Hello,

We build welding cells for small and medium fabrication shops and sell them from a catalogue. We now want an arm of our own for them: a floor-mounted, six-axis, hollow-wrist robot for arc welding, which can also do some handling. We expect to sell about 400 a year.

It must carry 26 kg and reach 1,833 mm from its base axis to the wrist centre, because our tables are laid out for that. It should come back to a taught point within 0.1 mm. It serves tables on both sides, so the base must turn at least 150° each way, at 180°/s or more. Our customers' hoists lift 300 kg, so keep the bare arm under 290 kg.

It stands on our floor plate, which has four M16 studs on a 320 mm square and two 12 mm pins, 380 mm apart on one diagonal. Our tools have M5 screws on an 80 mm circle and centre on a 72 mm spigot. The torch cable is up to 40 mm thick. It wears, so a fitter must be able to pull it out without opening the arm.

Our control cabinet gives 200 V three-phase and 24 V. Its two leads end in a size 24 B rectangular plug and a shell 20 round plug, and should go in at the rear, near the floor. When the power is cut, every joint must hold where it is. After a year in store, the arm must still know its joint positions.

The shops are full of grinding dust, spatter and the odd splash, so we need IP54.

This is a middle-priced product. We are machine builders with a general machine shop. Steel moulds and dies won't pay at this volume, and precision gearing is beyond our machines.

Regards

The designer's answer:

**What 26 kg at full stretch asks of each joint**

1. **Lengths.** The shoulder (J2) stands 185 mm ahead of the base axis (J1). The lower arm is 760 mm long. The elbow (J3) lies √(863² + 210²) = 888 mm from the wrist centre. Together they give 1,833 mm.

2. **Loads.** Stretched out, the tool face is 1.76 m from the shoulder, so the payload alone asks 26 × 9.81 × 1.76 = 449 N m. With the arm's own weight I estimate 1,220 N m at J2 and 430 N m at J3, still to be tested.

3. **Drives.** Rated torque is motor torque × ratio × efficiency.
   - J1: 9.55 × 120 × 0.82 = 940 N m, all of it for acceleration.
   - J2: 11.9 × 141 × 0.84 = 1,410 N m, but the reducer is rated at 1,225.
   - J3: 4.77 × 121 × 0.85 = 490 N m.
   - J4 and J5: 80 N m each. J5 can hold 26 kg about 80 / 255 = 0.31 m from the wrist centre, less the wrist's own moment.
   - J6: 32 N m, or 26 kg at 0.125 m off its axis.

**Where the weight and the bearings go**

4. **The J3 motor sits at the elbow.** It weighs 5.9 kg and costs 5.9 × 9.81 × 0.76 = 44 N m at the shoulder. A parallel link driven from the shoulder would save that, but its bars line up before the elbow has turned 180°. I want 260°, so that the arm can fold back.

5. **Each link is held from one side.** A fork would need a second bearing at each joint and would close the side where the wiring loops. The price is a tilting moment in every reducer, so I order reducers with main bearings. J1's bears 4,400 N m. I estimate 3,400 N m when J2 gives its peak.

6. **Iron up to the elbow, aluminium beyond.** One kilogram at the wrist centre costs 9.81 × 1.648 = 16 N m at J2, which is already within a few N m of its reducer's rating. The base, turret and lower arm are ductile iron. The elbow, forearm, forearm cover and wrist body are A356.

7. **The J2 joint.** Ten M12 screws on a 128 mm circle hold the lower arm. At 60 kN each and a friction of 0.12 they carry 10 × 60 × 0.12 × 0.064 = 4.6 kN m, against a peak of 3.06.

**Twelve cables through a turning base**

8. **The J1 motor stands beside its axis.** On the axis it would block the way up for the wiring. A 27-tooth pinion drives a 90-tooth wheel on a hollow 36:1 reducer. A steel tube with an acetal liner of 40 mm bore runs through the middle.

9. **Twist.** Seals grip the cables 0.49 m apart, so 170° of turn gives 170 / 0.49 = 347° per metre. The cable is made for 360.

**A torch cable and wrist wiring through one hole**

10. **The torch cable has its own tube.** A 40 mm cable gets a 45 mm bore, closed from the elbow's rear cover to the forearm's mouth. The tube is 48 mm outside. A liner of 64 mm bore leaves 8 mm round it for the wiring of J5 and J6. That sets the J4 reducer's bore at 70 mm.

11. **Flat cables cross J4.** Four cables, 12 × 2.5 mm, roll in a U between a turning spool and a fixed drum. The U's radius is 19.75 mm, or 7.9 thicknesses. A round 7 mm cable in the same 42 mm gap would bend at (42 − 7) / 2 = 17.5 mm, only 2.5 diameters.

12. **Belts drive the wrist.** Long coaxial shafts with bevel gears would keep the motors behind J4 and spare the flat cables. They would also need more matched gear pairs, which we cannot make. I put two 400 W motors across the forearm instead, with belts at 360 and 462.5 mm centres. J5 has an 80:1 strain-wave unit. J6 goes through that unit on a shaft, then by a 34:50 spur pair and a bought 30:1 hypoid pair to the hollow flange.

**Stopping, holding and remembering**

13. **Stops.** The J1 post takes 2,000 / 0.147 = 13.6 kN at peak torque. About 48 mm above its socket, that bends its 29.9 mm section, with its 9 mm bore, to some 250 MPa; S355 yields at about 345 in this thickness. The turret's lug strikes the post's 22 mm neck, where a counterbore leaves a 4 mm wall; whether that is crushed has yet to be worked out. J2 and J3 have polyurethane buffers.

14. **Power off.** Every motor has a spring-applied brake. A 4 Ah battery feeds the turn counters with 0.3 mA: 4 / 0.0003 = 13,300 hours. A capacitor bridges a change of battery.

**How each family is made at 400 a year**

- **Seven castings:** sand cast, since patterns repay at this volume and dies do not. Most walls have 1.5° of draft, and most machined faces 2.5 mm of stock. Seats, bores and threads are then machined.
- **Most round parts:** turned. The flange is 42CrMo4, the cable tube C45, and the liners, spool and drum acetal.
- **Plain gears and the J6 shaft:** 16MnCr5, turned, hobbed and case-hardened.
- **Gear plate:** milled from aluminium.
- **Sheet covers, brackets and motor plates:** laser-cut steel, bent only where needed. Motors on belts slide in slots.
- **Cover gaskets:** knife-cut EPDM.
- **Bought:** motors, reducers, the hypoid pair, belts, bearings, seals, plugs, the converter and the battery.

**Putting it together, and getting back in**

1. Join the J1 reducer, its wheel and the turret. Set them on the base and bolt from below.
2. Fit the cable tube, J1 motor, stop post, and J2 reducer and motor. Hang the lower arm.
3. Build the elbow with its J3 drive and bolt it on.
4. On the bench, bolt the J4 unit to the forearm. Build the wrist, shim its gears, and fit it with the J5 and J6 motors and belts.
5. Bolt the forearm in from behind. Fit the J4 belt drive, torch tube with its V-ring, spool and drum.
6. Pull in the wiring, close the seals and covers, grease the gears and set the zero marks with a 4 mm key.

For service, the J4 to J6 cables unplug in the elbow's cable box, and the battery comes out under its own lid. Grease goes in at nipples and leaves at plugs.

**Against the brief**

- 26 kg: to be tested at full stretch. J5 can hold a load centred up to 0.31 − 0.115 = 0.195 m ahead of the tool face, less what the wrist's own moment takes. At J2 and J3 such a load adds up to 26 × 9.81 × 0.195 = 50 N m. J2 then needs 1,270 of the motor's 1,410. Its reducer's 1,225 is a rating for life, and peaks may reach 3,060; even 1,270 all the time would leave (1,225 / 1,270)^(10/3) = 89% of that life. Acceleration comes on top, so the mean torque of a working cycle has to be calculated. J3 needs 480 of 490, which is closer than my estimate of the arm's weight, so the heating of its motor, and of J2's, must be checked there.
- Reach 1,833 mm: met.
- Return within 0.1 mm: to be tested.
- Base turn: met, 170° each way.
- Base speed: met, 200°/s. The motor's 4,600 rpm / 120 would allow 230.
- Under 290 kg: met, 257 kg.
- Floor plate: the sizes match, four 18 mm holes on 320 mm and two reamed 12 mm holes 380 mm apart. Both reamed holes are round, so a small error in spacing can keep the base off the pins. One must become a slot along the diagonal, unless the buyer's pins leave play, which I still have to ask.
- Tool face: met, twelve M5 holes on 80 mm and a 72 mm spigot.
- 40 mm torch cable, changed without opening the arm: met. The narrowest bore is 45 mm.
- Cabinet plugs: met, at the rear of the base.
- Cabinet supply: met for 200 V and 24 V. The encoders also need 5 V at 1.2 A, which it does not give, so a 10 W converter on the board in the base makes these 6 W from 24 V. At 90% efficiency it draws 6 / 0.9 / 24 = 0.28 A through the round plug. A stop must not cut this feed, so the cabinet has to branch it off ahead of its stop contactors, which is still to be agreed with the buyer.
- Holding without power: brakes on all six; to be tested.
- A year in store: met on nominal capacity, about 18 months.
- IP54: to be tested. Gaskets and rubber close the rooms with electrics and belts. Where the torch tube turns in its rear sleeve, a running gap of 0.25 mm would let dust in to the J4 belt. A V-ring on the tube closes it with a lip that runs on the sleeve's end, 66 mm across, at the cost of a little friction at J4.
- 400 a year: processes chosen for it, but the shop hours per arm, and who hobs and hardens the gears, are not settled.
- Middle price: not costed. The reducers of J1 to J5 are made to order, which is the main risk.

The weak spots that stay open:

- The J1 cables work within 4% of their permitted twist. Under 170 / 360 = 0.47 m between the seals they exceed it, so the laid length must be fixed and their life tested.
- Beyond 80° down at J3 the forearm cover can meet the lower arm, so the controller must keep J4 within 30° of zero there.
- Turning J5 also turns J6, which the controller must correct. The buyer has yet to confirm this and the J4 limit.

**A runaway arm can break its stops**

The J2 and J3 buffers are meant for peak torque and an overrun at teaching speed, not a crash at full speed, and J1's post has no buffer at all. Even peak torque isn't proven: at J2 it puts 3,060 / 0.199 = 15.4 kN, or 22 MPa, on a 30 mm buffer, before the arm's weight. All three stops must halt the loaded arm from full speed, and they miss this. Each joint's energy with 26 kg at full speed, the buffer stroke that takes it up and the force on the post or boss behind have to be worked out and tested, and may cost some degrees of travel.

The model below still lacks these stops. They must be in before its release.

design.py (build123d, millimetres) builds the pieces and their assembly, and ends with product, the parts list, where each made piece names the folder of its shop programs. Its other words: bodies: what moves as one, the first standing still; joins: how the copies of a body hold; joints: a tree, each at 0 in the pose drawn; couples: gears, screws, belts and cables; cables: drawn only; order: each copy with the way it comes from, and how far; show: about six seconds of the product at work; stands: false if it is held, hung or bolted down; mounted: what a wall, door or bench holds; carries: the load of its use; yearly: how many are made in a year; spec: the ratings, loads, sizes and flows of such a product; drives: what moves each axis; tools: tool points with their payload; unit: two parts of one bought reducer or screw. Part 1 of 5:

FILE: design.py
"""Six-axis hollow-wrist welding robot: 26 kg payload, 1833 mm reach. The arm points to -y; +x is the side of the shoulder motor."""
import math
from collections import namedtuple
from functools import cache

from build123d import *


Round = namedtuple("Round", "u v r")  # in an outline: an arc about this centre; (u, v, r) is a corner with that radius
Cut = namedtuple("Cut", "kind way level at d depth more", defaults=(0, 0, 0))  # a machined feature, cut from the side `way`; see cutter()


def polar(r, angle, centre=(0, 0)):
    return (centre[0] + r * math.cos(math.radians(angle)), centre[1] + r * math.sin(math.radians(angle)))


def ring(count, circle, start=0, centre=(0, 0)):
    return [polar(circle / 2, start + 360 * k / count, centre) for k in range(count)]


def grid(us, vs):
    return [(u, v) for u in us for v in vs]


def rect(u0, u1, v0, v1, r=0):
    return [(u0, v0, r), (u1, v0, r), (u1, v1, r), (u0, v1, r)]


def square(side, r, centre=(0, 0)):
    return rect(centre[0] - side / 2, centre[0] + side / 2, centre[1] - side / 2, centre[1] + side / 2, r)


def swung(points, angle, centre=(0, 0)):
    """Points turned about the origin, then moved to centre."""
    c, s = math.cos(math.radians(angle)), math.sin(math.radians(angle))
    moved = [(centre[0] + c * p[0] - s * p[1], centre[1] + s * p[0] + c * p[1], *p[2:]) for p in points]
    return [Round(*q) if isinstance(p, Round) else q for p, q in zip(points, moved)]


def flipped(points):
    """A pattern as seen from its other side."""
    return [(u, -v) for u, v in points]


# ---------------------------------------------------------------- axes
SHOULDER_OFFSET, SHOULDER_HEIGHT, ARM_LENGTH, ELBOW_OFFSET, FOREARM_LENGTH, FLANGE_LENGTH = 185, 540, 760, 210, 863, 115
J2 = (-SHOULDER_OFFSET, SHOULDER_HEIGHT)  # y, z
J3 = (J2[0], J2[1] + ARM_LENGTH)
J5 = (J3[0] - FOREARM_LENGTH, J3[1] + ELBOW_OFFSET)
J4 = (0, ELBOW_OFFSET)  # x, z from J3
J1_RANGE, J2_RANGE, J3_RANGE, J4_RANGE, J5_RANGE, J6_RANGE = (-170, 170), (-100, 155), (-175, 85), (-190, 190), (-140, 140), (-220, 220)
PAYLOAD = 26
OVERTRAVEL = 2  # from the end of a range to its buffer
# Beyond 80 degrees at J3 the forearm cover can meet the lower arm, so the controller keeps J4 within 30 degrees of 0 there
CENTRE = [(0, 0)]

# ---------------------------------------------------------------- shop standards
STOCK, LEAD_IN, PILOT_PLAY, SLIP = 2.5, 1, 0.03, 0.12  # machining stock on castings; chamfer of a seat; play of a drive's pilot (H7); play of the cable tube
DRAFT, CORE_DRAFT = 1.5, 2  # of the walls that leave the sand with a pattern or a core box; of the ends and steps of round cores
SLOPE = math.tan(math.radians(DRAFT))
TIGHT, N7, M5 = 0.02, 0.01, 0.0105  # how far under size a dowel's hole and a bearing's seat are; how far over size a bearing's journal is
PITCH = {3: 0.5, 4: 0.7, 5: 0.8, 6: 1, 8: 1.25, 10: 1.5, 12: 1.75}  # ISO 261 coarse
TAP_DRILL = {3: 2.5, 4: 3.3, 5: 4.2, 6: 5, 8: 6.8, 10: 8.5, 12: 10.2}
CLEAR = {3: 3.4, 4: 4.5, 5: 5.5, 6: 6.6, 8: 9, 10: 11, 12: 13.5}  # ISO 273 medium
CAP_HEAD = {3: (5.5, 2.5), 4: (7, 3), 5: (8.5, 4), 6: (10, 5), 8: (13, 6), 10: (16, 8), 12: (18, 10)}  # ISO 4762: head, key
BUTTON_HEAD = {3: (5.7, 1.65, 2), 4: (7.6, 2.2, 2.5), 5: (9.5, 2.75, 3), 6: (10.5, 3.3, 4)}  # ISO 7380: head, height, key
KEYS = {14: (5, 9), 15: (5, 9.5), 19: (6, 12), 22: (6, 13.5), 24: (8, 15)}  # DIN 6885, by shaft: width, top from the axis
BEARINGS = {"6802": (15, 17.9, 24, 5), "6902": (15, 19.2, 28, 7)}  # bore, inner ring, outside, width
TAPER_BORE, TAPER_OUTSIDE, TAPER_WIDTH, CONE_WIDTH, CUP_WIDTH = 15, 35, 11.75, 11, 10  # taper roller bearing 30202
SHEET, THICK_SHEET, PLATE, DOWEL, DOWEL_LENGTH, CLINCH_HOLE = 2, 3, 5, 8, 20, 5.4
GASKET, GASKET_GAP, THIN_GASKET, THIN_GAP = 1.5, 1.2, 0.5, 0.4  # the rubber sheet under each cover, and what the screws squeeze it to
CORD, GROOVE_WIDTH = 2, 2.7  # an O-ring is squeezed by 25% in a groove 1.5 deep
DRAIN_D, DRAIN_RING, DRAIN_SEAT, PLUG_THREAD = 7, 16, 1.5, 10  # a reducer's grease outlet, the seat of its O-ring, its plug
MARK_WIDTH = 4  # each joint has a pair of milled notches, which a 4 mm key lines up at zero

# ---------------------------------------------------------------- servo motors (flange face at z = 0, shaft toward +z)
# plugs: (root, barrel's mouth, barrel's diameter) for power with brake, then for the encoder
Motor = namedtuple("Motor", "side flange frame bell cap pilot pilot_h circle bolt shaft collar reach end_screw plugs exit")
J1_MOTOR = Motor(130, 14, 152, 170, 0, 110, 6, 145, 8, 22, 6, 50, 6, [((84, 15, -100), 28, 26), ((76, 32, -140), 24, 18)], (0, -1, 0))
J2_MOTOR = Motor(130, 20, 176, 196, 227, 110, 6, 145, 8, 24, 6, 55, 6, [((84, 22, -112), 28, 26), ((78, -8, -160), 24, 18)], (0, 0, 1))
J3_MOTOR = Motor(110, 11, 116, 128, 0, 95, 5, 130, 8, 19, 5, 45, 6, [((74, 22, -104), 26, 24), ((66, -27, -106), 22, 18)], (0, 0, 1))
WRIST_MOTOR = Motor(60, 7, 110, 110, 0, 50, 2.5, 70, 5, 14, 3, 30, 5, [((0, -10, -115), 10, 10), ((0, 10, -115), 10, 9)], (1, 0, 0))  # with flying leads

# ---------------------------------------------------------------- cycloidal reducers (output face at z = 0, motor toward +z)
# At full reach J1 bears a tilting moment of 1550 N m, and 3400 N m when J2 gives its peak.
Cycloid = namedtuple("Cycloid", "output body flange flange_from flange_to length sunk case_bolts output_bolts output_bolt dowel drain")
J1_DRAIN_ANGLE = 190
J1_REDUCER = Cycloid(160, 188, 222, 37, 59, 90, 0, ring(14, 205), ring(9, 124, 90), 12, [polar(62, 270)], [polar(69, J1_DRAIN_ANGLE)])
J2_REDUCER = Cycloid(160, 182, 216, 6, 28, 76, 9, ring(16, 199, 11.25), ring(10, 128), 12, [polar(64, 90)], [polar(40, 270)])
J3_REDUCER = Cycloid(124, 150, 186, 8, 26, 62, 9, ring(12, 168, 15), ring(8, 96), 10, [polar(48, 67.5)], [polar(30, 270)])
J1_RATIO, J2_RATIO, J3_RATIO = 36, 141, 121
SLEEVE_D, SLEEVE_BORE, SLEEVE_SPIGOT, WHEEL_BOLTS = 88, 54, 60, ring(6, 74)

# ---------------------------------------------------------------- strain-wave units (output face at z = 0, input toward +z)
Wave = namedtuple("Wave", "ring ring_to fixed fixed_to pilot shaft bore shaft_to fixed_bolts fixed_bolt pulley_bolts pulley_bolt")
J4_UNIT = Wave(192, 28, 140, 55, 96, 90, 70, 70, ring(12, 116, -8), 6, ring(6, 82), 4)
J5_UNIT = Wave(110, 18, 86, 33, 50, 42, 20, 48, ring(8, 70, 22.5), 5, ring(4, 34, 45), 3)
J4_RATIO, J5_RATIO, HYPOID_RATIO = 50, 80, 30

# ---------------------------------------------------------------- belt drives, HTD 5M, 9 wide
BELT_PITCH, BELT_WIDTH, BELT_BACK, BELT_LINE = 5, 9, 1.7, 0.57
Belt = namedtuple("Belt", "length motor driven")  # the teeth of the two pulleys; on the long belts of J5 and J6 both have flanges, on J4's only the motor's
J4_BELT, J5_BELT, J6_BELT = Belt(490, 32, 64), Belt(870, 28, 32), Belt(1065, 28, 28)
GROOVE_D, GROOVE_DEPTH = 3.3, 2.1
PULLEY_LENGTH, PULLEY_FLANGE, PULLEY_MIDDLE, SPACER_D, SPACER_LENGTH, WASHER = 15, 2.8, 8.75, 22, 16, 2
J4_PULLEY_WIDTH, J4_PULLEY_BORE, J5_PULLEY_WIDTH, J5_INNER_FLANGE, J5_OUTER_FLANGE = 16, 74, 12, 1.5, 1  # the outer flange is screwed on after the belt
SLOT_TRAVEL, PLATE_HOLE = 4, 50.3  # each motor slides in slots, and its belt is taut in their middle


def centres(belt):
    """How far apart a belt holds its pulleys."""
    runs, step = belt.length - (belt.motor + belt.driven) * BELT_PITCH / 2, (belt.driven - belt.motor) * BELT_PITCH / math.pi
    return (runs + math.sqrt(runs ** 2 - 2 * step ** 2)) / 4


# ---------------------------------------------------------------- cables and their plugs
POWER_D, SMALL_POWER_D, SIGNAL_D, BUNDLE_R, BEND = 12, 7, 5, 9.6, 3.4  # three diameters; the ring of seven round the J3 cable; a bend's radius in diameters
RIBBON, RIBBON_WIDTH = 2.5, 12  # across J4 the wrist's cables are flat
# Every passage for the harness is shut by slit rubber with a hole for each cable. There the cables stand SPREAD times as far apart, and the rubber is SQUEEZE larger than its bore.
SPREAD, SQUEEZE, INSERT_BORE, INSERT_LENGTH = 1.1, 0.5, 33, 18
SEAL_BORE, SEAL_LENGTH, SEAL_SQUEEZE = 44, 18, 1.8  # the two seals of the J1 tube swell further, since one lies in a cored hole
# Sockets that snap into sheet: the sections for power and for an encoder, their reach with the plug in and behind; a boss for the sheet. Each axis has its coding rib at a place of its own.
LEAD_SOCKET, ENCODER_SOCKET, LEAD_FRONT, LEAD_REAR, LEAD_BOSS, CODES = (15, 11), (10, 7), 19, 16, 14, {"J4": -3, "J5": 0, "J6": 3}
BUNDLE_OFFSET, SLEEVE_TURN = 6.5, 155  # where in the J1 tube the bundle of eight lies; the guide sleeve's window faces that way
SEATS = dict(zip(("J3 encoder", "J6 power", "J6 encoder", "J5 encoder", "J4 encoder", "J4 power", "J5 power"), ring(7, 2 * BUNDLE_R, 0))) | {"J3 power": (0, 0)}
TUBE_SEATS = {name: swung([at], 0, polar(BUNDLE_OFFSET, SLEEVE_TURN))[0] for name, at in SEATS.items()}
TUBE_SEATS |= {name: polar(r, SLEEVE_TURN + 180 + a) for name, r, a in (("J1 power", 13.7, 28), ("J2 power", 13.7, -28), ("J1 encoder", 17, 68), ("J2 encoder", 17, -68))}
CABLE_D = {name: SIGNAL_D if "encoder" in name else POWER_D if name < "J4" else SMALL_POWER_D for name in TUBE_SEATS}

# ---------------------------------------------------------------- base (origin on J1 at the floor)
BASE_HEIGHT, BASE_FOOT_R, BASE_TOP_R, BASE_WALL = 188, 168, 130, 15
ANCHOR_SQUARE, ANCHOR_HOLE, ANCHOR_FACE, FOOT_HEIGHT = 320, 18, 32, 32
ANCHORS = square(ANCHOR_SQUARE, 0)
FOOT = [(135, -62), (224, -33, 12), (247, -12, 6), (247, 12, 6), (224, 33, 12), (135, 62)]  # along the diagonal
DATUM_FACE, DATUM_HALF = -169, 28
DATUM_PAD = rect(-DATUM_HALF, DATUM_HALF, DATUM_FACE - STOCK, -150, 4)
FOOT_DOWELS, FOOT_DOWEL, DRAIN_LEVEL = ring(2, 380, 45), 12, 119.5  # two holes that find the floor plate's pins; the J1 drain lies in the deck
BOX_HALF, BOX_REAR, BOX_BOTTOM, BOX_TOP, BOX_WALL, LID_SEAT = 120, 226, 8, 180, 12, 182
BOX = [(-90, 70), (90, 70), (BOX_HALF, 112, 20), (BOX_HALF, BOX_REAR + 10), (-BOX_HALF, BOX_REAR + 10), (-BOX_HALF, 112, 20)]
BOX_TOP_HALF = BOX_HALF - SLOPE * (BOX_TOP - BOX_BOTTOM)
BOX_SECTION = [(-BOX_HALF, BOX_BOTTOM, 9), (BOX_HALF, BOX_BOTTOM, 9), (BOX_TOP_HALF, BOX_TOP, 9), (-BOX_TOP_HALF, BOX_TOP, 9)]  # x, z
BOX_RIM = rect(-110, 110, 190, BOX_REAR - 4, 4)
BOX_WINDOW, CABLE_POCKET = rect(-88, 88, 34, 152, 10), rect(-72, 82, 22, 106, 15)
LID, LID_WINDOW, LID_SCREWS = rect(-64, 64, 164, 220, 5), rect(-48, 48, 175, 208, 8), grid((-57, 0, 57), (169.5, 214))
PANEL, PANEL_THICK, PANEL_SCREWS = rect(-106, 106, 18, 170, 6), 4, grid((-97, 97), (27, 94, 161)) + grid((0,), (27, 161))
PANEL_BACK, LID_UNDER = BOX_REAR + GASKET_GAP, LID_SEAT + GASKET_GAP
PANEL_FACE = PANEL_BACK + PANEL_THICK
BASE_DECK, BASE_DECK_UNDER, BASE_WELL, PILOT_DEPTH = 132, 106, 113.5, 3  # seat of the J1 carrier
DECK_PAD, DECK_PAD_UNDER, HARNESS_WAY, POST_BOSS, BOX_FLANGE = 178, 154, 68, 48, 18
DATUM_HEIGHT, BASE_EDGE, FOOT_EDGE, BOX_BLEND = 26, 8, 3, 6
POST_AT, POST_D, POST_NECK, POST_FOOT, POST_FLOOR, POST_SHOULDER, POST_TOP = (0, 147), 30, 22, 134, 14, 216, 234
PARTITION, PARTITION_WALL, PARTITION_SEAL, PARTITION_BOSS = 110, 12, (45, 62), 62  # the wall that shuts the box off from the bell: its y; x, z of the seal that holds the harness in it
Socket = namedtuple("Socket", "at body side holes screw")
SIGNAL_SOCKET = Socket((-2, 134), 31.8, 38.1, 29.4, 3)  # MIL-DTL-5015, shell 20
POWER_AT, POWER_FLANGE, POWER_CUTOUT, POWER_HOLES = (-58, 93), (43, 140, 4.5), (35, 108), grid((-16, 16), (-65, 65))  # rectangular housing, size 24 B, which fixes on 130 x 32
BOARD_AT, BOARD_SIZE, BOARD_HOLES, BOARD_THICK, BOARD_STAND = (34, 76), (96, 70), grid((-43, 43), (-30, 30)), 1.6, 10
BOARD_PLUGS = grid((-24, 0, 24), (-20, -6))  # one for each encoder
BOARD_TRUNK, BOARD_BATTERY, EARTH_AT = (-10, 20), (28, 21), (60, 136)
CONVERTER_AT, CONVERTER_SIZE, CONVERTER_PIN, CONVERTER_PINS = (9, 16), (17.5, 11.5, 8.5), 1, grid((-2.54, 0, 2.54), (0,))  # on the back of the board, between the tails of its plugs
BATTERY_AT, BATTERY_SIZE, BATTERY_SCREWS = (0, 191), (76, 24, 34), [(-32, 0), (32, 0)]
BATTERY_LEAD, BATTERY_WAY = 1.6, 1.25  # a lead's diameter, and half the pitch of the two
BATTERY_PLUG_AT, BATTERY_PLUG = (33, 0, -26), (5, 8, 6)  # the mouth of the holder's socket; the plug's section and how far it goes in and stands out

# ---------------------------------------------------------------- turret (origin as the base)
TURRET_BOTTOM, TURRET_RING_R, TURRET_R, TURRET_SKIRT, TURRET_DECK, TURRET_SEAT = BASE_DECK + J1_REDUCER.flange_to, 115, 130, 240, 298, 312
J1_MODULE, J1_PINION_TEETH, J1_WHEEL_TEETH, J1_GEARS, J1_FACE = 2, 27, 90, 262, 18
J1_MOTOR_AT = polar(J1_MODULE * (J1_PINION_TEETH + J1_WHEEL_TEETH) / 2, 10)
PINION_FROM, PINION_FACE, PINION_HUB = 261, 21, 40
GEAR_ROOM_R, GEAR_ROOM_TOP = 97, 286
HUB_R, HUB_END, HUB_CHAMFER, HUB_FRONT, J2_SEAT, BIG_SEAT = 116, -119, -42, -20, 35, 130
TURRET_PARTING, TOWER_PARTING, J1_SEAT_FOOT = 245, -85, 292  # z of the flask; x between the two cores that form the tower; z of the ledge under the J1 motor
J2_OUTPUT, J2_PILOT_LENGTH = -126, 10
J2_CASE_SEAT = J2_OUTPUT + J2_REDUCER.flange_to
WEB, WEB_X = [(-135, 250), (10, 250), (10, 305), (-92, 590), (-185, 600), (-262, 466), (-135, 300)], (-92, -70)  # y, z
WEB_FLANGE = [(-151, 241), (-128, 241), (-128, 292), (-252, 470), (-272, 466), (-151, 298, 20)]
BUTTRESS = [(TOWER_PARTING, -152.7), (-62, -152, 4), (-34, -146, 40), (-4, -120, 6), (-4, -66, 8), (TOWER_PARTING, -44)]  # x, y
WEB_FOOT, TURRET_LUG, TURRET_LUG_FOOT = rect(-149.5, -90, 241, 287, 3), rect(-10, 10, -150, -108, 3), 222  # y, z; x, y
TURRET_FACET, FACET_Y, TUBE_PAD, BUTTRESS_TOP, DECK_BLEND = [(101, 310), (102, 284), (140, 246), (140, 310)], (-140, -42), rect(-40, 60, -41, 41, 14), 490, 5  # the facet: x, z
PINION_BULGE = [(0, 237), (48, 237, 6), (50, 270), (0, 270)]  # radius, z
J2_HUB = [(0, HUB_END), (HUB_R - 0.4, HUB_END, 2), (HUB_R + 0.5, TOWER_PARTING), (HUB_R - 0.8, HUB_CHAMFER, 8), (94, HUB_FRONT, 6), (0, HUB_FRONT)]  # radius, x
# The round rooms as they are cored, with their prints: radius, level
GEAR_ROOM = [(0, 152), (J1_REDUCER.body / 2 - STOCK - 1, 152), (J1_REDUCER.body / 2 - STOCK, 190), (J1_REDUCER.body / 2 - STOCK, 210), (GEAR_ROOM_R, 214, 3), (GEAR_ROOM_R, GEAR_ROOM_TOP, 3), (22.5, GEAR_ROOM_TOP), (21, 340), (0, 340)]
PINION_ROOM = [(0, 247), (36, 247, 5), (38, 272, 5), (J1_MOTOR.pilot / 2 - 7, 280, 5), (J1_MOTOR.pilot / 2 - 8.6, 340), (0, 340)]
J2_ROOM = [(0, -170), (J2_REDUCER.flange / 2 - 3.5, -170), (J2_REDUCER.flange / 2 - 1.5, J2_CASE_SEAT - STOCK), (J2_REDUCER.body / 2 - STOCK, J2_CASE_SEAT - STOCK), (J2_REDUCER.body / 2 - STOCK, -79), (95, -75, 3), (95, -46, 6), (84, -37, 6), (57, -37, 8),
           (57, J2_SEAT - J2_PILOT_LENGTH - 3, 3), (52.5, J2_SEAT - J2_PILOT_LENGTH), (50.5, 90), (0, 90)]
BUTTRESS_POCKET = [(-124, 312, 8), (-76, 312, 8), (-76, 476, 6), (-124, 436, 8)]  # y, z; cored from the far side
MARK_BOSS = [(-130, 600), (-130, 636), (-82, 636, 4), (-56, 618, 4), (-56, 580), (-100, 570)]  # y, z
HUB_FLAT, REAR_LUG, REAR_LUG_X = [(TOWER_PARTING, 114), (-36, 112.7), (-36, 120), (TOWER_PARTING, 120)], [(78, J1_SEAT_FOOT), (118.5, J1_SEAT_FOOT), (117.5, 328, 3), (95.6, 328, 3), (95, 306, 3), (78, 306)], (138, 162)  # x, z from J2; y, z
SCALE_ANGLES, SCALE_LEVELS = (-55, -45, -35), (202, 221)  # six small holes in the ring
# Three DIN 580 M12 eyes, 54 across, stand round the centre of mass with J2 at -45 and J3 at 80. Each turns clear of its neighbours; two stand on ears
EYEBOLTS, EYE_SEAT, EYE_EAR = [(39, 110), (-130, -9), (62, -92)], TURRET_DECK - 2, 40
TUBE_D, TUBE_BORE, TUBE_FLANGE, TUBE_FLANGE_H, TUBE_END, TUBE_SOCKET, TUBE_SCREWS = 50, 44, 76, 10, 126, 7, ring(4, 64, 45)
TUBE_LINER_BORE, TUBE_LINER_END, TUBE_LINER_LIP = 40, 118, 2.5  # the acetal liner hangs in the tube's socket, under the guide sleeve
HOOD_TOP, HOOD_REAR, HOOD_X, HOOD_FRONT, HOOD_WING, HOOD_SLOPE, HOOD_FOOT = 495, 92, (-91, 8), -28, 50, 55, 28
HOOD_WING_Y, HOOD_SCREWS, HOOD_THICK, HOOD_CORNER = (24, 82), [(-42, 111), (-6, 111)], 4, 5
SLEEVE_WINDOW, SLEEVE_FLANGE_H, SLEEVE_SCREWS, TUBE_RING = (413, 482), 6, ring(4, 64), -12
BRACKET, BRACKET_THICK = [(-84, 15, 5), (-84, 66, 5), (-196, 72, 5), (-196, -6, 5), (-160, -6, 5), (-138, 15, 5)], PLATE
BRACKET_SCREWS, BRACKET_CLAMP = [(-102, 26), (-102, 55)], (-180, 33)
CLAMP_INSIDE, CLAMP_HEIGHT, CLAMP_WIDTH, CLAMP_SPAN, CLAMP_LENGTH = 33, 33, 14, 58, 72
BUSH_D, BUNDLE_D, BUSH_LENGTH = 34, 26, 18  # a split rubber bush, which the clamp squeezes onto the bundle
# The polyurethane buffers hold the drives' peak torque (15 kN at J2, 11 kN at J3) and an overrun at teaching speed; the controller's limits brake a faster axis
BUFFER_D, BUFFER_H, BUFFER_THREAD, BUFFER_STUD, STOP_THICK, J2_BUFFER_X, J3_BUFFER_X = 30, 20, 8, 12, 24, -103, -83

# ---------------------------------------------------------------- lower arm (origin on J2)
ARM_INNER, ARM_INNER_TOP, ARM_OUTER, ARM_PARTING, ARM_WALL, ARM_EDGE = -122, -100, -190, -130, 13, 7
ARM_SIDE = [Round(0, 0, 113), (78, 110, 60), (89, 200, 300), (81, 420, 1500), (76, 620, 300), Round(0, ARM_LENGTH, 96), (-69, 480, 1200), (-64, 330, 700), (-85, 180, 400)]  # y, z
ARM_FRONT = [(ARM_INNER, -140), (ARM_INNER, 135, 400), (ARM_INNER_TOP, 650, 400), (ARM_INNER_TOP, 880), (-138, 880), (-138, 760, 100), (ARM_OUTER, 660, 40), (ARM_OUTER, 82, 60), (-156, -30, 200), (-156, -140)]  # x, z
ARM_ROOM = [(ARM_INNER - ARM_WALL, 120), (ARM_INNER_TOP - ARM_WALL - 1, 650), (ARM_OUTER + ARM_WALL, 648), (ARM_OUTER + ARM_WALL, 122)]  # x, z
ARM_BOSS, ARM_BOSS_R, J3_OUTPUT, ARM_TOP = -76, 70, -80, (0, ARM_LENGTH)
J2_WEB, J3_WEB, ARM_PAD = -148, -114, ARM_OUTER - 1  # faces under the screw heads
ARM_LUG_TIP, ARM_LUG_R, ARM_LUG_HALF, ARM_LUG_ANGLES = -96, 199, 17, (70, 103)  # angles from +y toward +z
ELBOW_LUG_R, ELBOW_LUG_HALF, ELBOW_LUG_ANGLE = 128, 15, 244  # about J3
ARM_HUB_D, ARM_ROUND_PAD, ARM_ROUND_PAD_AT = 194, 60, (10, 208)
SCREW_POCKETS = [((0, 0), J2_WEB, 94, 77), (ARM_TOP, J3_WEB, 81, 60)]  # centre, floor, radius, radius of the machined pad
# The harness goes in and out through two hoods of size 10 B, which fix on 83 x 32: their places, flange, window and screws; their body, its wall, and the height and reach of the nose
ARM_ENTRIES, ENTRY_FLANGE, ENTRY_WINDOW, ENTRY_HOLES = (156, 584), rect(-49, 49, -29, 29, 5), rect(-33, 33, -21, 21, 8), grid((-41.5, 41.5), (-16, 16))
ENTRY_HALF, ENTRY_HIGH, ENTRY_WALL, ENTRY_EAR, ENTRY_LEVEL, ENTRY_NOSE, ENTRY_BEND = 36, 52, 3, 10, 30, 52, 37
BOND_AT, BOND_PAD = (-35, 108), 18  # the screw of the lead that earths the arm
ARM_PIN_HOLES, ARM_PIN_Y = (610, 646), -30  # two small holes in the inner face
ARM_COVER, ARM_WINDOW, ARM_COVER_SCREWS = rect(-38, 50, 296, 446, 8), rect(-20, 32, 314, 428, 14), grid((-30, 42), (305, 371, 437))

# ---------------------------------------------------------------- elbow (origin on J3)
ELBOW_NOSE, ELBOW_FRONT, ELBOW_BACK, ELBOW_REAR, ELBOW_R, ELBOW_WALL, ELBOW_FLAT = -230, -214, -23, -20, 112, 10, -97  # the flask parts at x = 0, where these hold
ELBOW = [(160, 64, 6), (160, 173, 12), Round(*J4, ELBOW_R), (-68, 112), (-68, 61.5, 6), (0, 59.7)]  # x, z
ELBOW_ROOM, ROOM_REAR, ROOM_FRONT = [(152, 72, 10), (152, 170, 10), Round(*J4, ELBOW_R - 8), (-60, 114), (-60, 69, 10)], -33, -202  # at its rear
ELBOW_CHIN = [(-225, 112), (-225, 40), (-154, 40)]  # y, z
ELBOW_HUB_R, ELBOW_HUB_END, ELBOW_HUB_FACE, J3_SEAT = 103, -72, 2, 10  # the face of the hub lies past the parting
J3_CASE_SEAT = J3_OUTPUT + J3_REDUCER.flange_to
ELBOW_NECK = rect(-102, -40, -10, 80)  # y, z
ELBOW_GUSSET, ELBOW_RIB = [(-209, 100), (-146, 27, 400), (-88, -52), (-60, 100)], [(-166, 70), (-100, 14, 250), (-54, -86), (-40, 70)]
CABLE_BOX_SIDE, CABLE_BOX, BOX_ROOM = -192, rect(-212, -84, 150, 301, 8), rect(-204, -92, 158, 293, 8)  # y, z at the side
BOX_SLANT = [(-37.5, -192), (-195, -220), (-37.5, -240)]  # x, y: what its front falls back by
FEEDER_PAD = [(-152, -186, 4), (-48, -192, 4), (-48, -98, 4), (-90, -88, 4), (-160, -90, 4), (-176, -150, 4)]
# The wire feeder's seats: plan, faced top, foot, flare
FEEDER_SEATS = [(FEEDER_PAD, 313, 298, 5, grid((-145, -85), (-170, -110))), (rect(-40, 16, -116, -70, 18), 331, 310, 15, [(-12, -93)]), (rect(-94, -64, -76, -34, 12), 326, 258, 3, [(-79, -55)]),
                ([(68, -90.5, 4), (98, -89.5, 4), (98, -60.5, 4), (68, -59.5, 4)], 300, 256, 4, [(83, -75)])]
FEEDER_LUG, FEEDER_LUG_X, ELBOW_STEP, ELBOW_STEP_X = rect(-35, 14, 146, 176, 3), (148, 158), rect(-209, -72, 228, 267.5), (90, 113)  # y, z
ZERO_MARK, STOP_ARM, J3_STOP_ROOT = 21, [(-92, 101), (14, 101), (36, 140), (-92, 140)], -62  # half the width of the J4 marks' pads; y, z of the rib between the two stops
STOP_GUSSET = [(-60, 130), (28, 130), (16, 152), (-25, 160), (-60, 160)]  # y, z
J3_ROOM = [(0, -100), (J3_REDUCER.flange / 2 - 2.7, -100), (J3_REDUCER.flange / 2 - 1.5, J3_CASE_SEAT - STOCK), (J3_REDUCER.body / 2 - STOCK, J3_CASE_SEAT - STOCK), (J3_REDUCER.body / 2 - STOCK, -31), (78, -28, 2), (78, -13, 3), (45, -13, 3),
           (43.7, 36), (0, 36)]  # radius, x, with both prints
J4_WELL, BULKHEAD_PAD, BULKHEAD_PAD_REAR, PLATE_BOSS = 98.5, 72, 63, 18  # three radii and a diameter
ELBOW_COVER_ARC = Round(4, 214, 96)  # the rear stop of J3 is relieved to 3.5 from it
ELBOW_COVER, ELBOW_RIM = [(153, 69, 8), (153, 132, 8), (143, 142, 4), (143, 186, 12), ELBOW_COVER_ARC, (5, 112, 6), (5, 69, 8)], 10
ELBOW_COVER_SCREWS = [(147, 75), (147, 128), (138, 184), (106, 229), (73, 273), (12, 305), (-54, 284), (-86, 226), (-76, 171), (-34, 131), (11, 75), (78, 74), (112, 74)]
TORCH_SCREWS, TORCH_LENGTH, TORCH_SPIGOT, TORCH_FLANGE = ring(3, 82), 20, 66, 94  # the sleeve in which the torch tube's rear end turns; the lip of the tube's V-ring needs a face 63 across
ELBOW_COVER_BACK = ELBOW_REAR + GASKET_GAP
J3_GLANDS, GLAND_HOLES, GLAND_DROP = [(34, 93), (60, 93)], (20, 10), 24  # notches in the cover's lower edge, so that it comes off the J3 leads
GLAND_THREAD, GLAND_NOSE, GLAND_TAIL = 40, 30, 10
BOX_COVER, BOX_OPENING, BOX_COVER_SCREWS, BOX_GLAND = rect(-200, -96, 162, 289, 6), rect(-184, -106, 178, 273, 12), grid((-192, -104), (170, 281)), (-136, 225)  # y, z
PLUG_PLATE, PLUG_PLATE_X, PLUG_PLATE_SCREWS = rect(-182, -108, 221, 261, 4), -120, [(-174, 229), (-174, 253)]  # y, z
BOX_PLUGS, BOX_SOCKETS = grid((-157, -138, -119), (232, 250)), 3 * (LEAD_SOCKET, ENCODER_SOCKET)  # power below, encoder above, for J4, J5 and J6
J4_OUTPUT, BULKHEAD_REAR, J4_MOTOR_FACE, J4_MOTOR_ANGLE = -235, -168, -144, -37
BULKHEAD = J4_OUTPUT + J4_UNIT.fixed_to
J4_MOTOR_AT = polar(centres(J4_BELT), J4_MOTOR_ANGLE, J4)
J4_PLATE_SLOTS = [(-22, 52), (41, 0), (-22, -52)]  # from the motor, away from J4; all three bosses stand outside the belt's loop
J4_PLATE = [(-34, 62, 8), (-34, -62, 8), (-10, -62, 8), (34, -30, 6), (52, -8, 6), (52, 8, 6), (34, 30, 6), (-10, 62, 8)]
# The torch cable has a closed tube of its own from the elbow's cover to the forearm's mouth. The wrist's four cables lie outside it, in the liner
TORCH_D, TORCH_BORE, TORCH_TUBE_LENGTH, TORCH_FIT = 48, 45, 420, 47.8  # it is pressed into the liner, and the spool goes on it warm
LINER_D, LINER_BORE, LINER_FLANGE, LINER_LIP, LINER_LENGTH, LINER_COLLAR, LINER_PIN = 68, 64, 92, 3, 96, 10, [polar(40, 270)]
LINER_WAYS, LINER_WAY, LINER_WAY_R, SPOOL_PIN_OUT = (135, 165, 195, 225), 5, 28, 4  # one slot in the liner's collar for each cable: angles, width, radius; a pin clocks the spool to the liner
# Behind the liner each of the four runs in a lane of its own in a cassette: clamped to a spool that turns with the forearm, round its hub, back in a U, and along a fixed drum to a second clamp.
# The U rolls between hub and drum at 7.9 thicknesses of radius. J4's 190 degrees move it by 60, and wind 130 of the 155 degrees on the hub on or off
SPOOL_HUB_R, SPOOL_R, DRUM_R, DRUM_WALL, LANE, LANE_WALL, SPOOL_LUG = 32, 73, 74, 2.5, 13, 2, 7
HUB_CLAMP, HUB_WRAP, DRUM_CLAMP = 60, 155, 128  # degrees from +x toward +z
SPOOL_FRONT, DRUM_FOOT = J4_OUTPUT - LINER_LIP + LINER_LENGTH, J4_MOTOR_FACE - PLATE
SPOOL_LENGTH = 2 * SPOOL_LUG + 4 * LANE + 5 * LANE_WALL
LANES = [SPOOL_LUG + LANE_WALL + LANE / 2 + k * (LANE + LANE_WALL) for k in range(4)]  # from the spool's front
DRUM_EARS, DRUM_EAR, DRUM_EAR_D = [polar(83, a) for a in (10, 85, 280)], 6, 11
HUB_POCKET, HUB_POCKET_R, HUB_CUTTER, HUB_WINDOW = (105, 240), 29.5, 12, (14, 11, 32)  # the cables come in under the hub's face, and rise through windows: their floor, and their ends beside the clamp
DRUM_SLIT, HUB_DIVE, DRUM_DIVE = (55, 12, 38), 108, 102  # they leave through slits in the drum, given like the windows; the angles at which they are inside hub and drum
BAR, BAR_GAP, DRUM_PAD_R = (8, 4), RIBBON - 0.3, DRUM_R + DRUM_WALL  # each clamp is a steel bar, screwed down across the lanes, which are shallower there than the cables are thick
BAR_HOLES = [(side * (SPOOL_LENGTH - SPOOL_LUG) / 2, 0) for side in (-1, 1)]
TAPPING_D, TAPPING_LENGTH, TAPPING_PILOT = 2.9, 9.5, 2.3

# ---------------------------------------------------------------- forearm (origin at the wrist centre)
ROOT_R, ROOT_FRONT, ROOT_REAR, TUBE_R, MOUTH, MOUTH_R, MOUTH_BORE, MOUTH_FLOOR, CONE, ROOT_BLEND = 108, 593, 631, 72, 402, 55, 90, 430, 487, 10
ROOT_SEAT, ROOT_SCREW_SEAT, SEAT_HALF, SEAT_CUTTER = FOREARM_LENGTH + J4_OUTPUT, 594, 8.5, 12  # the seats of the four screws run out to the rim, since they are milled from the side
ROOT_BOLTS, ROOT_DOWEL = [polar(88, a) for a in (25, 46, 314, 335)], [polar(88, 0)]
ROOT_FAR_BOLTS = [(-x, z) for x, z in ROOT_BOLTS]  # the side beam stands before these four, so they go in from the reducer's side
ROOT_SCREW_LENGTH, ROOT_WASHER = 50, (16, 1.6)  # 22 kN of preload press 160 MPa on the seat
ROOT_FLAT, ROOT_FLAT_ANGLE, ROOT_FLAT_END = 105, 46, 604
TORCH_SEAT, TORCH_WAY, FLOOR_THICK, GROMMET_LIP = MOUTH_FLOOR - 6, 58, 8, 3  # the torch tube ends in a rubber grommet in the floor of the mouth
ROOT_CHIN = [(ROOT_FRONT - 10, -75), (ROOT_FRONT + 2, -75), (ROOT_SEAT - 2, -109), (ROOT_FRONT - 10, -109)]  # y, z
NOSE_R, NOSE_FACE, NOSE_SWING, SIDE_RIM, SIDE_SEAT, FOREARM_WALL = 68, -94, 102, -142, -135, 7
FOREARM_PARTING, MOTOR_WALL_BACK = SIDE_RIM - STOCK, SIDE_SEAT + 12  # outlines in y and z hold at the parting
HUMP_SIDE, HUMP_FRONT, HUMP_REAR, HUMP_FLOOR = 15, 271, 510, 41
HUMP_TOP, BEAM_TOP = [(HUMP_REAR, 143, 12), (420, 146, 500), (330, 140, 300)], (215, 123, 200)  # y, z
HUMP_BROW = BEAM_TOP[1] + (HUMP_TOP[-1][1] - BEAM_TOP[1]) * (HUMP_FRONT - BEAM_TOP[0]) / (HUMP_TOP[-1][0] - BEAM_TOP[0])
SIDE = [Round(0, 0, NOSE_R), (110, -40, 100), (248, -19, 40), (280, -22, 40), (400, -55, 100), (HUMP_REAR, -60, 20), *HUMP_TOP, BEAM_TOP]
BEAM_PLAN, BEAM_EDGE = [(-180, -100), (-53, -100), (-109, 284), (-180, 284)], 16  # x, y
SIDE_PLAN = [(-180, 247), (-108, 247), (-84, HUMP_FRONT + 5, 5), (-84, 396, 10), (-50, 426), (-50, 530), (-180, 530)]  # x, y
HUMP = [(HUMP_FRONT, 74, 12), (320, HUMP_FLOOR, 19), (HUMP_REAR, HUMP_FLOOR, 12), *HUMP_TOP, (HUMP_FRONT, HUMP_BROW, 16)]
SPINE = [(490, 50), (ROOT_FRONT + 8, 50), (ROOT_FRONT + 8, 104), (540, 126, 200), (490, 139)]
NAME_FIELD = rect(256, 304, 3, 60, 2)  # along the beam, z
BEAM_RIBS, MOTOR_WALL, MOTOR_PAD, MOTOR_WINDOW = (66, 130, 190, 250), rect(296, 520, 45, 160), rect(-50, 50, -30, 30, 8), rect(-33, 33, -32, 32, 5)
CABLE_DOOR = rect(456, 500, -17, 23, 8)  # y, z: from round the torch tube into the side beam
TUBE_ROOM = [(0, MOUTH - 30), (34, MOUTH - 30), (36, MOUTH - 1), (MOUTH_BORE / 2, MOUTH - 1), (MOUTH_BORE / 2, MOUTH + 5), (MOUTH_BORE / 2 + 7, MOUTH_FLOOR, 3), (TORCH_WAY / 2, MOUTH_FLOOR), (TORCH_WAY / 2, MOUTH_FLOOR + FLOOR_THICK),
             (53, MOUTH_FLOOR + FLOOR_THICK, 4), (TUBE_R - 9, CONE + 4, 20), (TUBE_R - 9, 612, 8), (33, 612), (33, ROOT_REAR + 45), (0, ROOT_REAR + 45)]  # radius, y, with both prints
J5_MOTOR_AT, J6_MOTOR_AT = ((math.sqrt(centres(belt) ** 2 - z ** 2), z) for belt, z in ((J5_BELT, 80), (J6_BELT, 102)))  # y, z; the J6 belt's teeth pass 8 clear of the J5 motor's spacer
# The J5 and J6 motors' leads plug in under the forearm cover, on a bracket: its foot's x, its leg's y, its ends in z, the sockets' x and z, its screws
BEAM_FOOT, BEAM_LEG, BEAM_SPAN, BEAM_PLUG_X, BEAM_PLUGS, BEAM_SCREWS = -101, 362, (-25, 42), -118, (31, 16, 1, -14), [(386, -6.5), (386, 23.5)]
BEAM_TOE, BEAM_TIP, BEAM_SOCKETS = 394, -131, (ENCODER_SOCKET, LEAD_SOCKET, LEAD_SOCKET, ENCODER_SOCKET)  # J5's two above J6's
MOTOR_PLATE, MOTOR_PLATE_SLOTS = rect(-48, 48, -31, 31, 8), [(-40, -10), (40, 20), (40, -20)]
COVER_TOP, COVER_WALL, COVER_SCREW_SEAT = -180, 5, -150
COVER_CROWN = [Round(0, 0, 38), (110, -14, 100), (248, 6, 40), (280, 4, 40), (400, -28, 100), (490, -33, 20), (490, 131, 12), (420, 134, 500), (330, 124, 300), (215, 100, 200)]
COVER_SCREWS = [polar(61, 135), polar(61, 225), (70, 77), (190, 108), (290, 127), (388, 137), (502, 36), (498, -49), (395, -45), (290, -17), (190, -20), (70, -42)]
COVER_DOWELS, COVER_DOWEL, COVER_DOWEL_LENGTH = [(130, -27), (340, 132)], 6, 16  # the cover stiffens the beam, and these keep it from shifting

# ---------------------------------------------------------------- wrist (origin at the wrist centre)
WRIST_R, WRIST_FACE, WRIST_JOINT, PLATE_BACK, GEAR_FLOOR = 64, -42, -73, -92, -59
BARREL_R, BARREL_REAR, BARREL_FRONT = 60, -33, -90
NOSE_SEAT = PLATE_BACK - J5_UNIT.fixed_to
J5_SCREW_SEAT = NOSE_SEAT - 5.5
J6_MODULE, J6_PINION_TEETH, J6_WHEEL_TEETH, HYPOID_OFFSET, J6_GEARS, J6_FACE = 1.25, 34, 50, 18, -62.25, 9
J6_CENTRES = J6_MODULE * (J6_PINION_TEETH + J6_WHEEL_TEETH) / 2
HYPOID_ANGLE = 180 + math.degrees(math.asin(HYPOID_OFFSET / J6_CENTRES))
HYPOID_AT = polar(J6_CENTRES, HYPOID_ANGLE)  # y, z
# The hypoid pinion runs in two taper roller bearings (15.8 kN, 14.6 kN static), which bear 4 kN of thrust and 4 kN across at peak torque
HYPOID_TIP, HYPOID_HEAD, HYPOID_R, HYPOID_BEARING, HYPOID_SHAFT, WHEEL_LENGTH = -33, -47, 8, -50, TAPER_BORE, 10
SHIM, SHIM_BORE = 0.3, 30  # shims behind the sliding cups and behind the ring gear are picked for mesh and preload
LOCKNUT, LOCK_WASHER = (15, 25, 5, 21), (28, 1, 4, 6)  # KM2: thread, outside, width, face; tab washer MB2: outside, thickness, width of a tab, the inner tab's reach from the axis
WHEEL_HUB = HYPOID_BEARING - TAPER_WIDTH
PINION_END, REAR_CUP = WHEEL_LENGTH + CONE_WIDTH - WHEEL_HUB, WHEEL_HUB - WHEEL_LENGTH - TAPER_WIDTH
PINION_TIP = PINION_END + LOCK_WASHER[1] + LOCKNUT[2] + 1
WRIST_SIDE, GEAR_POCKET = [Round(0, 0, WRIST_R), Round(*HYPOID_AT, 45)], [Round(0, 0, 48), Round(*HYPOID_AT, 34.5)]
WRIST_FLAT = [(-78, 61), (-58, 61.6), (-58, 70), (-78, 70)]  # x, z
J5_OUTPUT_BOLTS, J5_SPIGOT, J5_SPIGOT_DEPTH = [polar(50, a) for a in (0, 45, 90, 135, 170, 230, 270, 315)], 60, 3
PLATE_SCREW_SEAT = WRIST_JOINT - 7.5
PLATE_SCREWS = [*(polar(57, a) for a in (292.5, 337.5, 22.5, 67.5, 112.5)), polar(39.5, HYPOID_ANGLE - 60, HYPOID_AT), polar(39.5, HYPOID_ANGLE + 50, HYPOID_AT)]
PLATE_DOWELS, PLATE_DOWEL = [polar(58, 10), polar(39.5, HYPOID_ANGLE - 5, HYPOID_AT)], 4
J6_BEARING, J6_BEARING_REAR, RING_GEAR_WEB = (70, 100, 13), -70, -63.5  # crossed roller bearing RB7013
J6_BEARING_FRONT = J6_BEARING_REAR - J6_BEARING[2]
FLANGE_BORE, FLANGE_TAIL, FLANGE_D, FLANGE_PILOT, TOOL_CIRCLE, FLANGE_FACE = 50, 55, 90, 72, 80, 2 - FLANGE_LENGTH
TOOL_HOLES, TOOL_DOWEL, RING_GEAR_BOLTS = ring(12, TOOL_CIRCLE, 15), [polar(TOOL_CIRCLE / 2, 90)], ring(8, 62.8, 22.5)
COLLAR_CHAMFER, COLLAR_SCREW_SEAT, COLLAR_SCREWS = -103, -99, ring(6, 109, 30)
COLLAR_GAP, COLLAR_RING = 0.3, 86.5  # the collar stands off the barrel, so that its screws clamp the bearing
J1_SEAL, FRONT_SEAL, REAR_SEAL = (TUBE_D, 62, 7), (FLANGE_D, 98, 4), (FLANGE_TAIL, 63, 5)  # shaft, outside, width
# The ends that pass a lip have polished cones after DIN 3760, as (diameter at the tip, length): the cable tube's, the flange's tail, and the rear and the front of the flange's land
TUBE_LEAD, TAIL_LEAD, LAND_LEAD, FACE_LEAD, TAIL_END, TAIL_BORE = (46.4, 5), (51.4, 4.5), (85.3, 7), (87.7, 2), 30, 48
J6_SHAFT_END = -168.5
J5_PULLEY_SEAT = PLATE_BACK - J5_UNIT.shaft_to
J6_PULLEY_SEAT = J5_PULLEY_SEAT - J5_PULLEY_WIDTH - J5_OUTER_FLANGE - 1  # a step of the shaft, so that the end screw loads no bearing


# ---------------------------------------------------------------- what is machined on each casting
def notch(way, level, depth, radii, angle, centre=(0, 0), width=MARK_WIDTH):
    """A milled notch along a radius: from its closed end out into the air."""
    return Cut("notch", way, level, [Round(*polar(r, angle, centre), width / 2) for r in radii], depth=depth)


BASE_CUTS = [
    Cut("face", "-Z", 0, square(420, 0), depth=5),
    Cut("seat", "-Z", BASE_DECK_UNDER, CENTRE, DECK_PAD_UNDER + 6, 5),
    Cut("ream", "-Z", 0, FOOT_DOWELS, FOOT_DOWEL, 16),
    Cut("face", "-Y", DATUM_FACE, rect(-DATUM_HALF - 5, DATUM_HALF + 5, -5, DATUM_HEIGHT + 1), depth=5),
    Cut("seat", "+Z", BASE_DECK + PILOT_DEPTH, CENTRE, DECK_PAD + 6, 5),
    Cut("seat", "+Z", BASE_DECK, CENTRE, J1_REDUCER.output + PILOT_PLAY, PILOT_DEPTH, PILOT_DEPTH),
    Cut("face", "+Z", LID_SEAT, rect(-76, 76, 156, 238, 8), depth=5),
    Cut("sunk", "+Z", FOOT_HEIGHT - 2, ANCHORS, ANCHOR_FACE, 3),
    Cut("hole", "+Z", FOOT_HEIGHT - 2, ANCHORS, ANCHOR_HOLE, FOOT_HEIGHT - 1.5),
    Cut("hole", "+Z", BASE_DECK, J1_REDUCER.output_bolts, CLEAR[12], 27),
    Cut("ream", "+Z", BASE_DECK, J1_REDUCER.dowel, DOWEL - TIGHT, 12),
    Cut("sunk", "+Z", BASE_DECK - DRAIN_SEAT, J1_REDUCER.drain, DRAIN_RING, DRAIN_SEAT),
    Cut("hole", "+Z", BASE_DECK, J1_REDUCER.drain, DRAIN_D, BASE_DECK - DRAIN_LEVEL),
    Cut("tap", "+Z", LID_SEAT, LID_SCREWS, 4, 8),
    notch("+Z", BASE_HEIGHT - 3, 3, (119, 109), 180),
    Cut("face", "+Y", BOX_REAR, rect(-130, 130, 0, 190), depth=5),
]
POST_CUTS = [Cut("seat", "+Z", POST_FOOT, [POST_AT], POST_D, BASE_HEIGHT - POST_FOOT), Cut("tap", "+Z", POST_FOOT, [POST_AT], 8, POST_FLOOR + 3, POST_FLOOR + 5)]
BASE_JIG_CUTS = [Cut("tap", "+Y", BOX_REAR, PANEL_SCREWS, 5, 11)]
J1_MOTOR_BOLTS = ring(4, J1_MOTOR.circle, 45, J1_MOTOR_AT)

TURRET_CUTS = [
    Cut("seat", "-Z", TURRET_BOTTOM, CENTRE, 2 * TURRET_RING_R + 8, 5),
    Cut("seat", "-Z", TURRET_BOTTOM + 25, CENTRE, J1_REDUCER.body + PILOT_PLAY, 25, 25),
    Cut("tap", "-Z", TURRET_BOTTOM, J1_REDUCER.case_bolts, 8, 16),
    notch("-Z", TURRET_BOTTOM + 4, 4, (113, 119), 180),
    Cut("face", "+Z", TURRET_SEAT, rect(-44, 190, -50, 92, 10), depth=5),
    Cut("seat", "+Z", TURRET_SEAT - 8, [J1_MOTOR_AT], J1_MOTOR.pilot + PILOT_PLAY, 8, 8),
    Cut("seat", "+Z", GEAR_ROOM_TOP - 1, CENTRE, TUBE_D + SLIP, TURRET_SEAT - GEAR_ROOM_TOP + 1, TURRET_SEAT - GEAR_ROOM_TOP + 1),
    Cut("tap", "+Z", TURRET_SEAT, J1_MOTOR_BOLTS, 8, 19),
    Cut("tap", "+Z", TURRET_SEAT, TUBE_SCREWS, 5, 12),
    Cut("seat", "-X", J2_CASE_SEAT, [J2], J2_REDUCER.flange + 2, J2_CASE_SEAT - HUB_END + 1),
    Cut("seat", "-X", J2_CASE_SEAT + 25, [J2], J2_REDUCER.body + PILOT_PLAY, 25, 25),
    Cut("tap", "-X", J2_CASE_SEAT, swung(J2_REDUCER.case_bolts, 0, J2), 8, 14.5),
    notch("-X", HUB_END + 5, 5, (115, 121), 0, J2),
    Cut("seat", "+X", J2_SEAT, [J2], 180, 5),
    Cut("seat", "+X", J2_SEAT - J2_PILOT_LENGTH - 3, [J2], J2_MOTOR.pilot + PILOT_PLAY, J2_PILOT_LENGTH + 3, J2_PILOT_LENGTH + 3),
    Cut("tap", "+X", J2_SEAT, ring(4, J2_MOTOR.circle, 45, J2), 8, 18),
]
EYE_CUTS = [Cut("sunk", "+Z", EYE_SEAT, EYEBOLTS, 32, 4)]
TURRET_JIG_CUTS = [Cut("tap", "+Z", TURRET_DECK, HOOD_SCREWS + BRACKET_SCREWS, 6, 14), Cut("tap", "+Z", EYE_SEAT, EYEBOLTS, 12, 24)]
ENTRY_SCREWS = [at for z in ARM_ENTRIES for at in swung(ENTRY_HOLES, 0, (0, z))]
ARM_DRAINS = [(J2_OUTPUT, J2_WEB, J2_REDUCER.drain), (J3_OUTPUT, J3_WEB, swung(J3_REDUCER.drain, 0, ARM_TOP))]
ARM_CUTS = [
    Cut("seat", "+X", ARM_INNER, CENTRE, ARM_HUB_D + 6, 5),
    Cut("seat", "+X", J2_OUTPUT, CENTRE, J2_REDUCER.output + PILOT_PLAY, ARM_INNER - J2_OUTPUT, ARM_INNER - J2_OUTPUT),
    Cut("seat", "+X", ARM_BOSS, [ARM_TOP], 2 * ARM_BOSS_R + 6, 5),
    Cut("seat", "+X", J3_OUTPUT, [ARM_TOP], J3_REDUCER.output + PILOT_PLAY, ARM_BOSS - J3_OUTPUT, ARM_BOSS - J3_OUTPUT),
    Cut("hole", "+X", J2_OUTPUT, J2_REDUCER.output_bolts, CLEAR[12], J2_OUTPUT - J2_WEB + 3),
    Cut("hole", "+X", J3_OUTPUT, swung(J3_REDUCER.output_bolts, 0, ARM_TOP), CLEAR[10], J3_OUTPUT - J3_WEB + 3),
    Cut("ream", "+X", J2_OUTPUT, J2_REDUCER.dowel, DOWEL - TIGHT, 12),
    Cut("ream", "+X", J3_OUTPUT, swung(J3_REDUCER.dowel, 0, ARM_TOP), DOWEL - TIGHT, 12),
    *(Cut("sunk", "+X", face - DRAIN_SEAT, at, DRAIN_RING, DRAIN_SEAT) for face, _, at in ARM_DRAINS),
    *(Cut("tap", "-X", web, at, PLUG_THREAD, 11, face - web) for face, web, at in ARM_DRAINS),
    notch("+X", ARM_INNER - 8, 8, (108, 117), 0),
    notch("+X", ARM_BOSS - 3, 3, (ELBOW_LUG_R - 10, ELBOW_LUG_R - 22), ELBOW_LUG_ANGLE, ARM_TOP),
    *(Cut("seat", "-X", floor, [centre], 2 * pad + 6, 5) for centre, floor, _, pad in SCREW_POCKETS),
    Cut("face", "-X", ARM_PAD, rect(-60, 60, 90, 650, 10), depth=5),
    Cut("tap", "-X", ARM_PAD, ENTRY_SCREWS + ARM_COVER_SCREWS + [BOND_AT], 5, 10, 15),
    Cut("tap", "+X", ARM_INNER_TOP, [(ARM_PIN_Y, z) for z in ARM_PIN_HOLES], 6, 6, 8),
]
J4_PLATE_SCREWS, J4_UNIT_SCREWS, DRUM_SCREWS = swung(J4_PLATE_SLOTS, J4_MOTOR_ANGLE, J4_MOTOR_AT), swung(flipped(J4_UNIT.fixed_bolts), 0, J4), swung(DRUM_EARS, 0, J4)
ELBOW_CUTS = [
    Cut("face", "+Y", ELBOW_REAR, ELBOW_COVER, depth=7),
    Cut("seat", "+Y", BULKHEAD_REAR, [J4], 2 * BULKHEAD_PAD_REAR + 2, 5),
    Cut("sunk", "+Y", J4_MOTOR_FACE - PLATE, J4_PLATE_SCREWS, 22, 5),
    Cut("sunk", "+Y", DRUM_FOOT, DRUM_SCREWS, 14, 5),
    Cut("tap", "+Y", ELBOW_REAR, ELBOW_COVER_SCREWS, 4, 8),
    Cut("seat", "-Y", ELBOW_NOSE, [J4], 2 * ELBOW_R + 2, 5),
    Cut("seat", "-Y", BULKHEAD, [J4], 2 * BULKHEAD_PAD + 6, 5),
    Cut("bore", "-Y", BULKHEAD_REAR + 4, [J4], J4_UNIT.pilot + 0.02, BULKHEAD_REAR + 4 - BULKHEAD, BULKHEAD_REAR + 4 - BULKHEAD),
    Cut("hole", "-Y", BULKHEAD, J4_UNIT_SCREWS, CLEAR[6], 15),
    notch("-Y", ELBOW_NOSE + 8, 8, (ELBOW_R - 3, ELBOW_R + 5), 0, J4),
    Cut("seat", "-X", J3_CASE_SEAT, CENTRE, J3_REDUCER.flange + 2, J3_CASE_SEAT - ELBOW_HUB_END + 1),
    Cut("seat", "-X", J3_CASE_SEAT + 27, CENTRE, J3_REDUCER.body + PILOT_PLAY, 27, 27),
    Cut("tap", "-X", J3_CASE_SEAT, J3_REDUCER.case_bolts, 8, 18),
    notch("-X", ELBOW_HUB_END + 6, 6, (ELBOW_HUB_R - 2, ELBOW_HUB_R + 4), ELBOW_LUG_ANGLE),
    Cut("sunk", "-X", PLUG_PLATE_X, PLUG_PLATE_SCREWS, LEAD_BOSS + 2, 4),
    Cut("face", "-X", CABLE_BOX_SIDE - 1, rect(-212, -84, 150, 301, 10), depth=5),
    Cut("tap", "-X", CABLE_BOX_SIDE - 1, BOX_COVER_SCREWS, 4, 13, 15),
    Cut("face", "+X", J3_SEAT, square(J3_MOTOR.side + 4, 8), depth=5),
    Cut("bore", "+X", J3_SEAT - 25, CENTRE, J3_MOTOR.pilot + 0.02, 25, 25),
    *(Cut("face", "+Z", top, plan, depth=4, more=1) for plan, top, *_ in FEEDER_SEATS),
    *(Cut("tap", "+Z", top, at, 8, 12, 16) for _, top, *_, at in FEEDER_SEATS),
]
ELBOW_JIG_CUTS = [Cut("tap", "+Y", J4_MOTOR_FACE - PLATE, J4_PLATE_SCREWS, 6, 14), Cut("tap", "+Y", DRUM_FOOT, DRUM_SCREWS, 4, 12), Cut("tap", "+X", J3_SEAT, ring(4, J3_MOTOR.circle, 45), 8, 16.5, 20),
                  Cut("tap", "-X", PLUG_PLATE_X, PLUG_PLATE_SCREWS, 5, 10), Cut("tap", "+X", FEEDER_LUG_X[1], [(0, 161)], 6, 13)]
MOTOR_PLATE_SCREWS = [p for at in (J5_MOTOR_AT, J6_MOTOR_AT) for p in swung(MOTOR_PLATE_SLOTS, 0, at)]
FOREARM_CUTS = [
    Cut("face", "-X", SIDE_RIM, rect(-90, 530, -90, 160), depth=5),
    Cut("seat", "-X", SIDE_SEAT, CENTRE, 100, 5),
    *(Cut("face", "-X", SIDE_SEAT, swung(rect(-52, 52, -32, 32, 8), 0, at), depth=8) for at in (J5_MOTOR_AT, J6_MOTOR_AT)),
    Cut("sunk", "-X", J5_SCREW_SEAT, J5_UNIT.fixed_bolts, 10, 6),
    Cut("hole", "-X", J5_SCREW_SEAT, J5_UNIT.fixed_bolts, CLEAR[5], 8.5),
    Cut("tap", "-X", SIDE_RIM, COVER_SCREWS, 5, 14, 16.5),
    Cut("ream", "-X", SIDE_RIM, COVER_DOWELS, COVER_DOWEL - TIGHT, 10),
    Cut("sunk", "-X", BEAM_FOOT, BEAM_SCREWS, LEAD_BOSS + 2, 4),
    Cut("tap", "-X", BEAM_FOOT, BEAM_SCREWS, 5, 10, 12.5),
    Cut("tap", "-X", SIDE_SEAT, MOTOR_PLATE_SCREWS, 5, 14, 17),
    Cut("seat", "+X", NOSE_FACE, CENTRE, 2 * NOSE_SWING, 5),
    Cut("seat", "+X", NOSE_SEAT, CENTRE, J5_UNIT.ring + 4, NOSE_FACE - NOSE_SEAT, NOSE_FACE - NOSE_SEAT),
    Cut("bore", "+X", SIDE_SEAT - 3, CENTRE, J5_UNIT.pilot + 0.02, NOSE_SEAT - SIDE_SEAT + 3, NOSE_SEAT - SIDE_SEAT + 3),
    notch("+X", NOSE_FACE - 6, 6, (NOSE_R - 2, NOSE_R + 7), 90),
    notch("+X", ROOT_R - 1, 5, (ROOT_REAR - 6, ROOT_REAR + 8), 0),
]
ROOT_SCREW_CUTS = [Cut("notch", "+X", x - SEAT_HALF, [Round(ROOT_SCREW_SEAT - SEAT_CUTTER / 2, z + side * SEAT_HALF, SEAT_CUTTER / 2) for side in (-1, 1)], depth=ROOT_R + SEAT_HALF - x - 3) for x, z in ROOT_BOLTS]
ROOT_CUTS = [
    Cut("seat", "+Y", ROOT_REAR, CENTRE, 2 * ROOT_R + 10, 8),
    Cut("seat", "+Y", ROOT_SEAT, CENTRE, J4_UNIT.ring + PILOT_PLAY, PILOT_DEPTH, PILOT_DEPTH),
    Cut("seat", "+Y", ROOT_SEAT - LINER_LIP, CENTRE, LINER_FLANGE + 0.3, LINER_LIP),
]
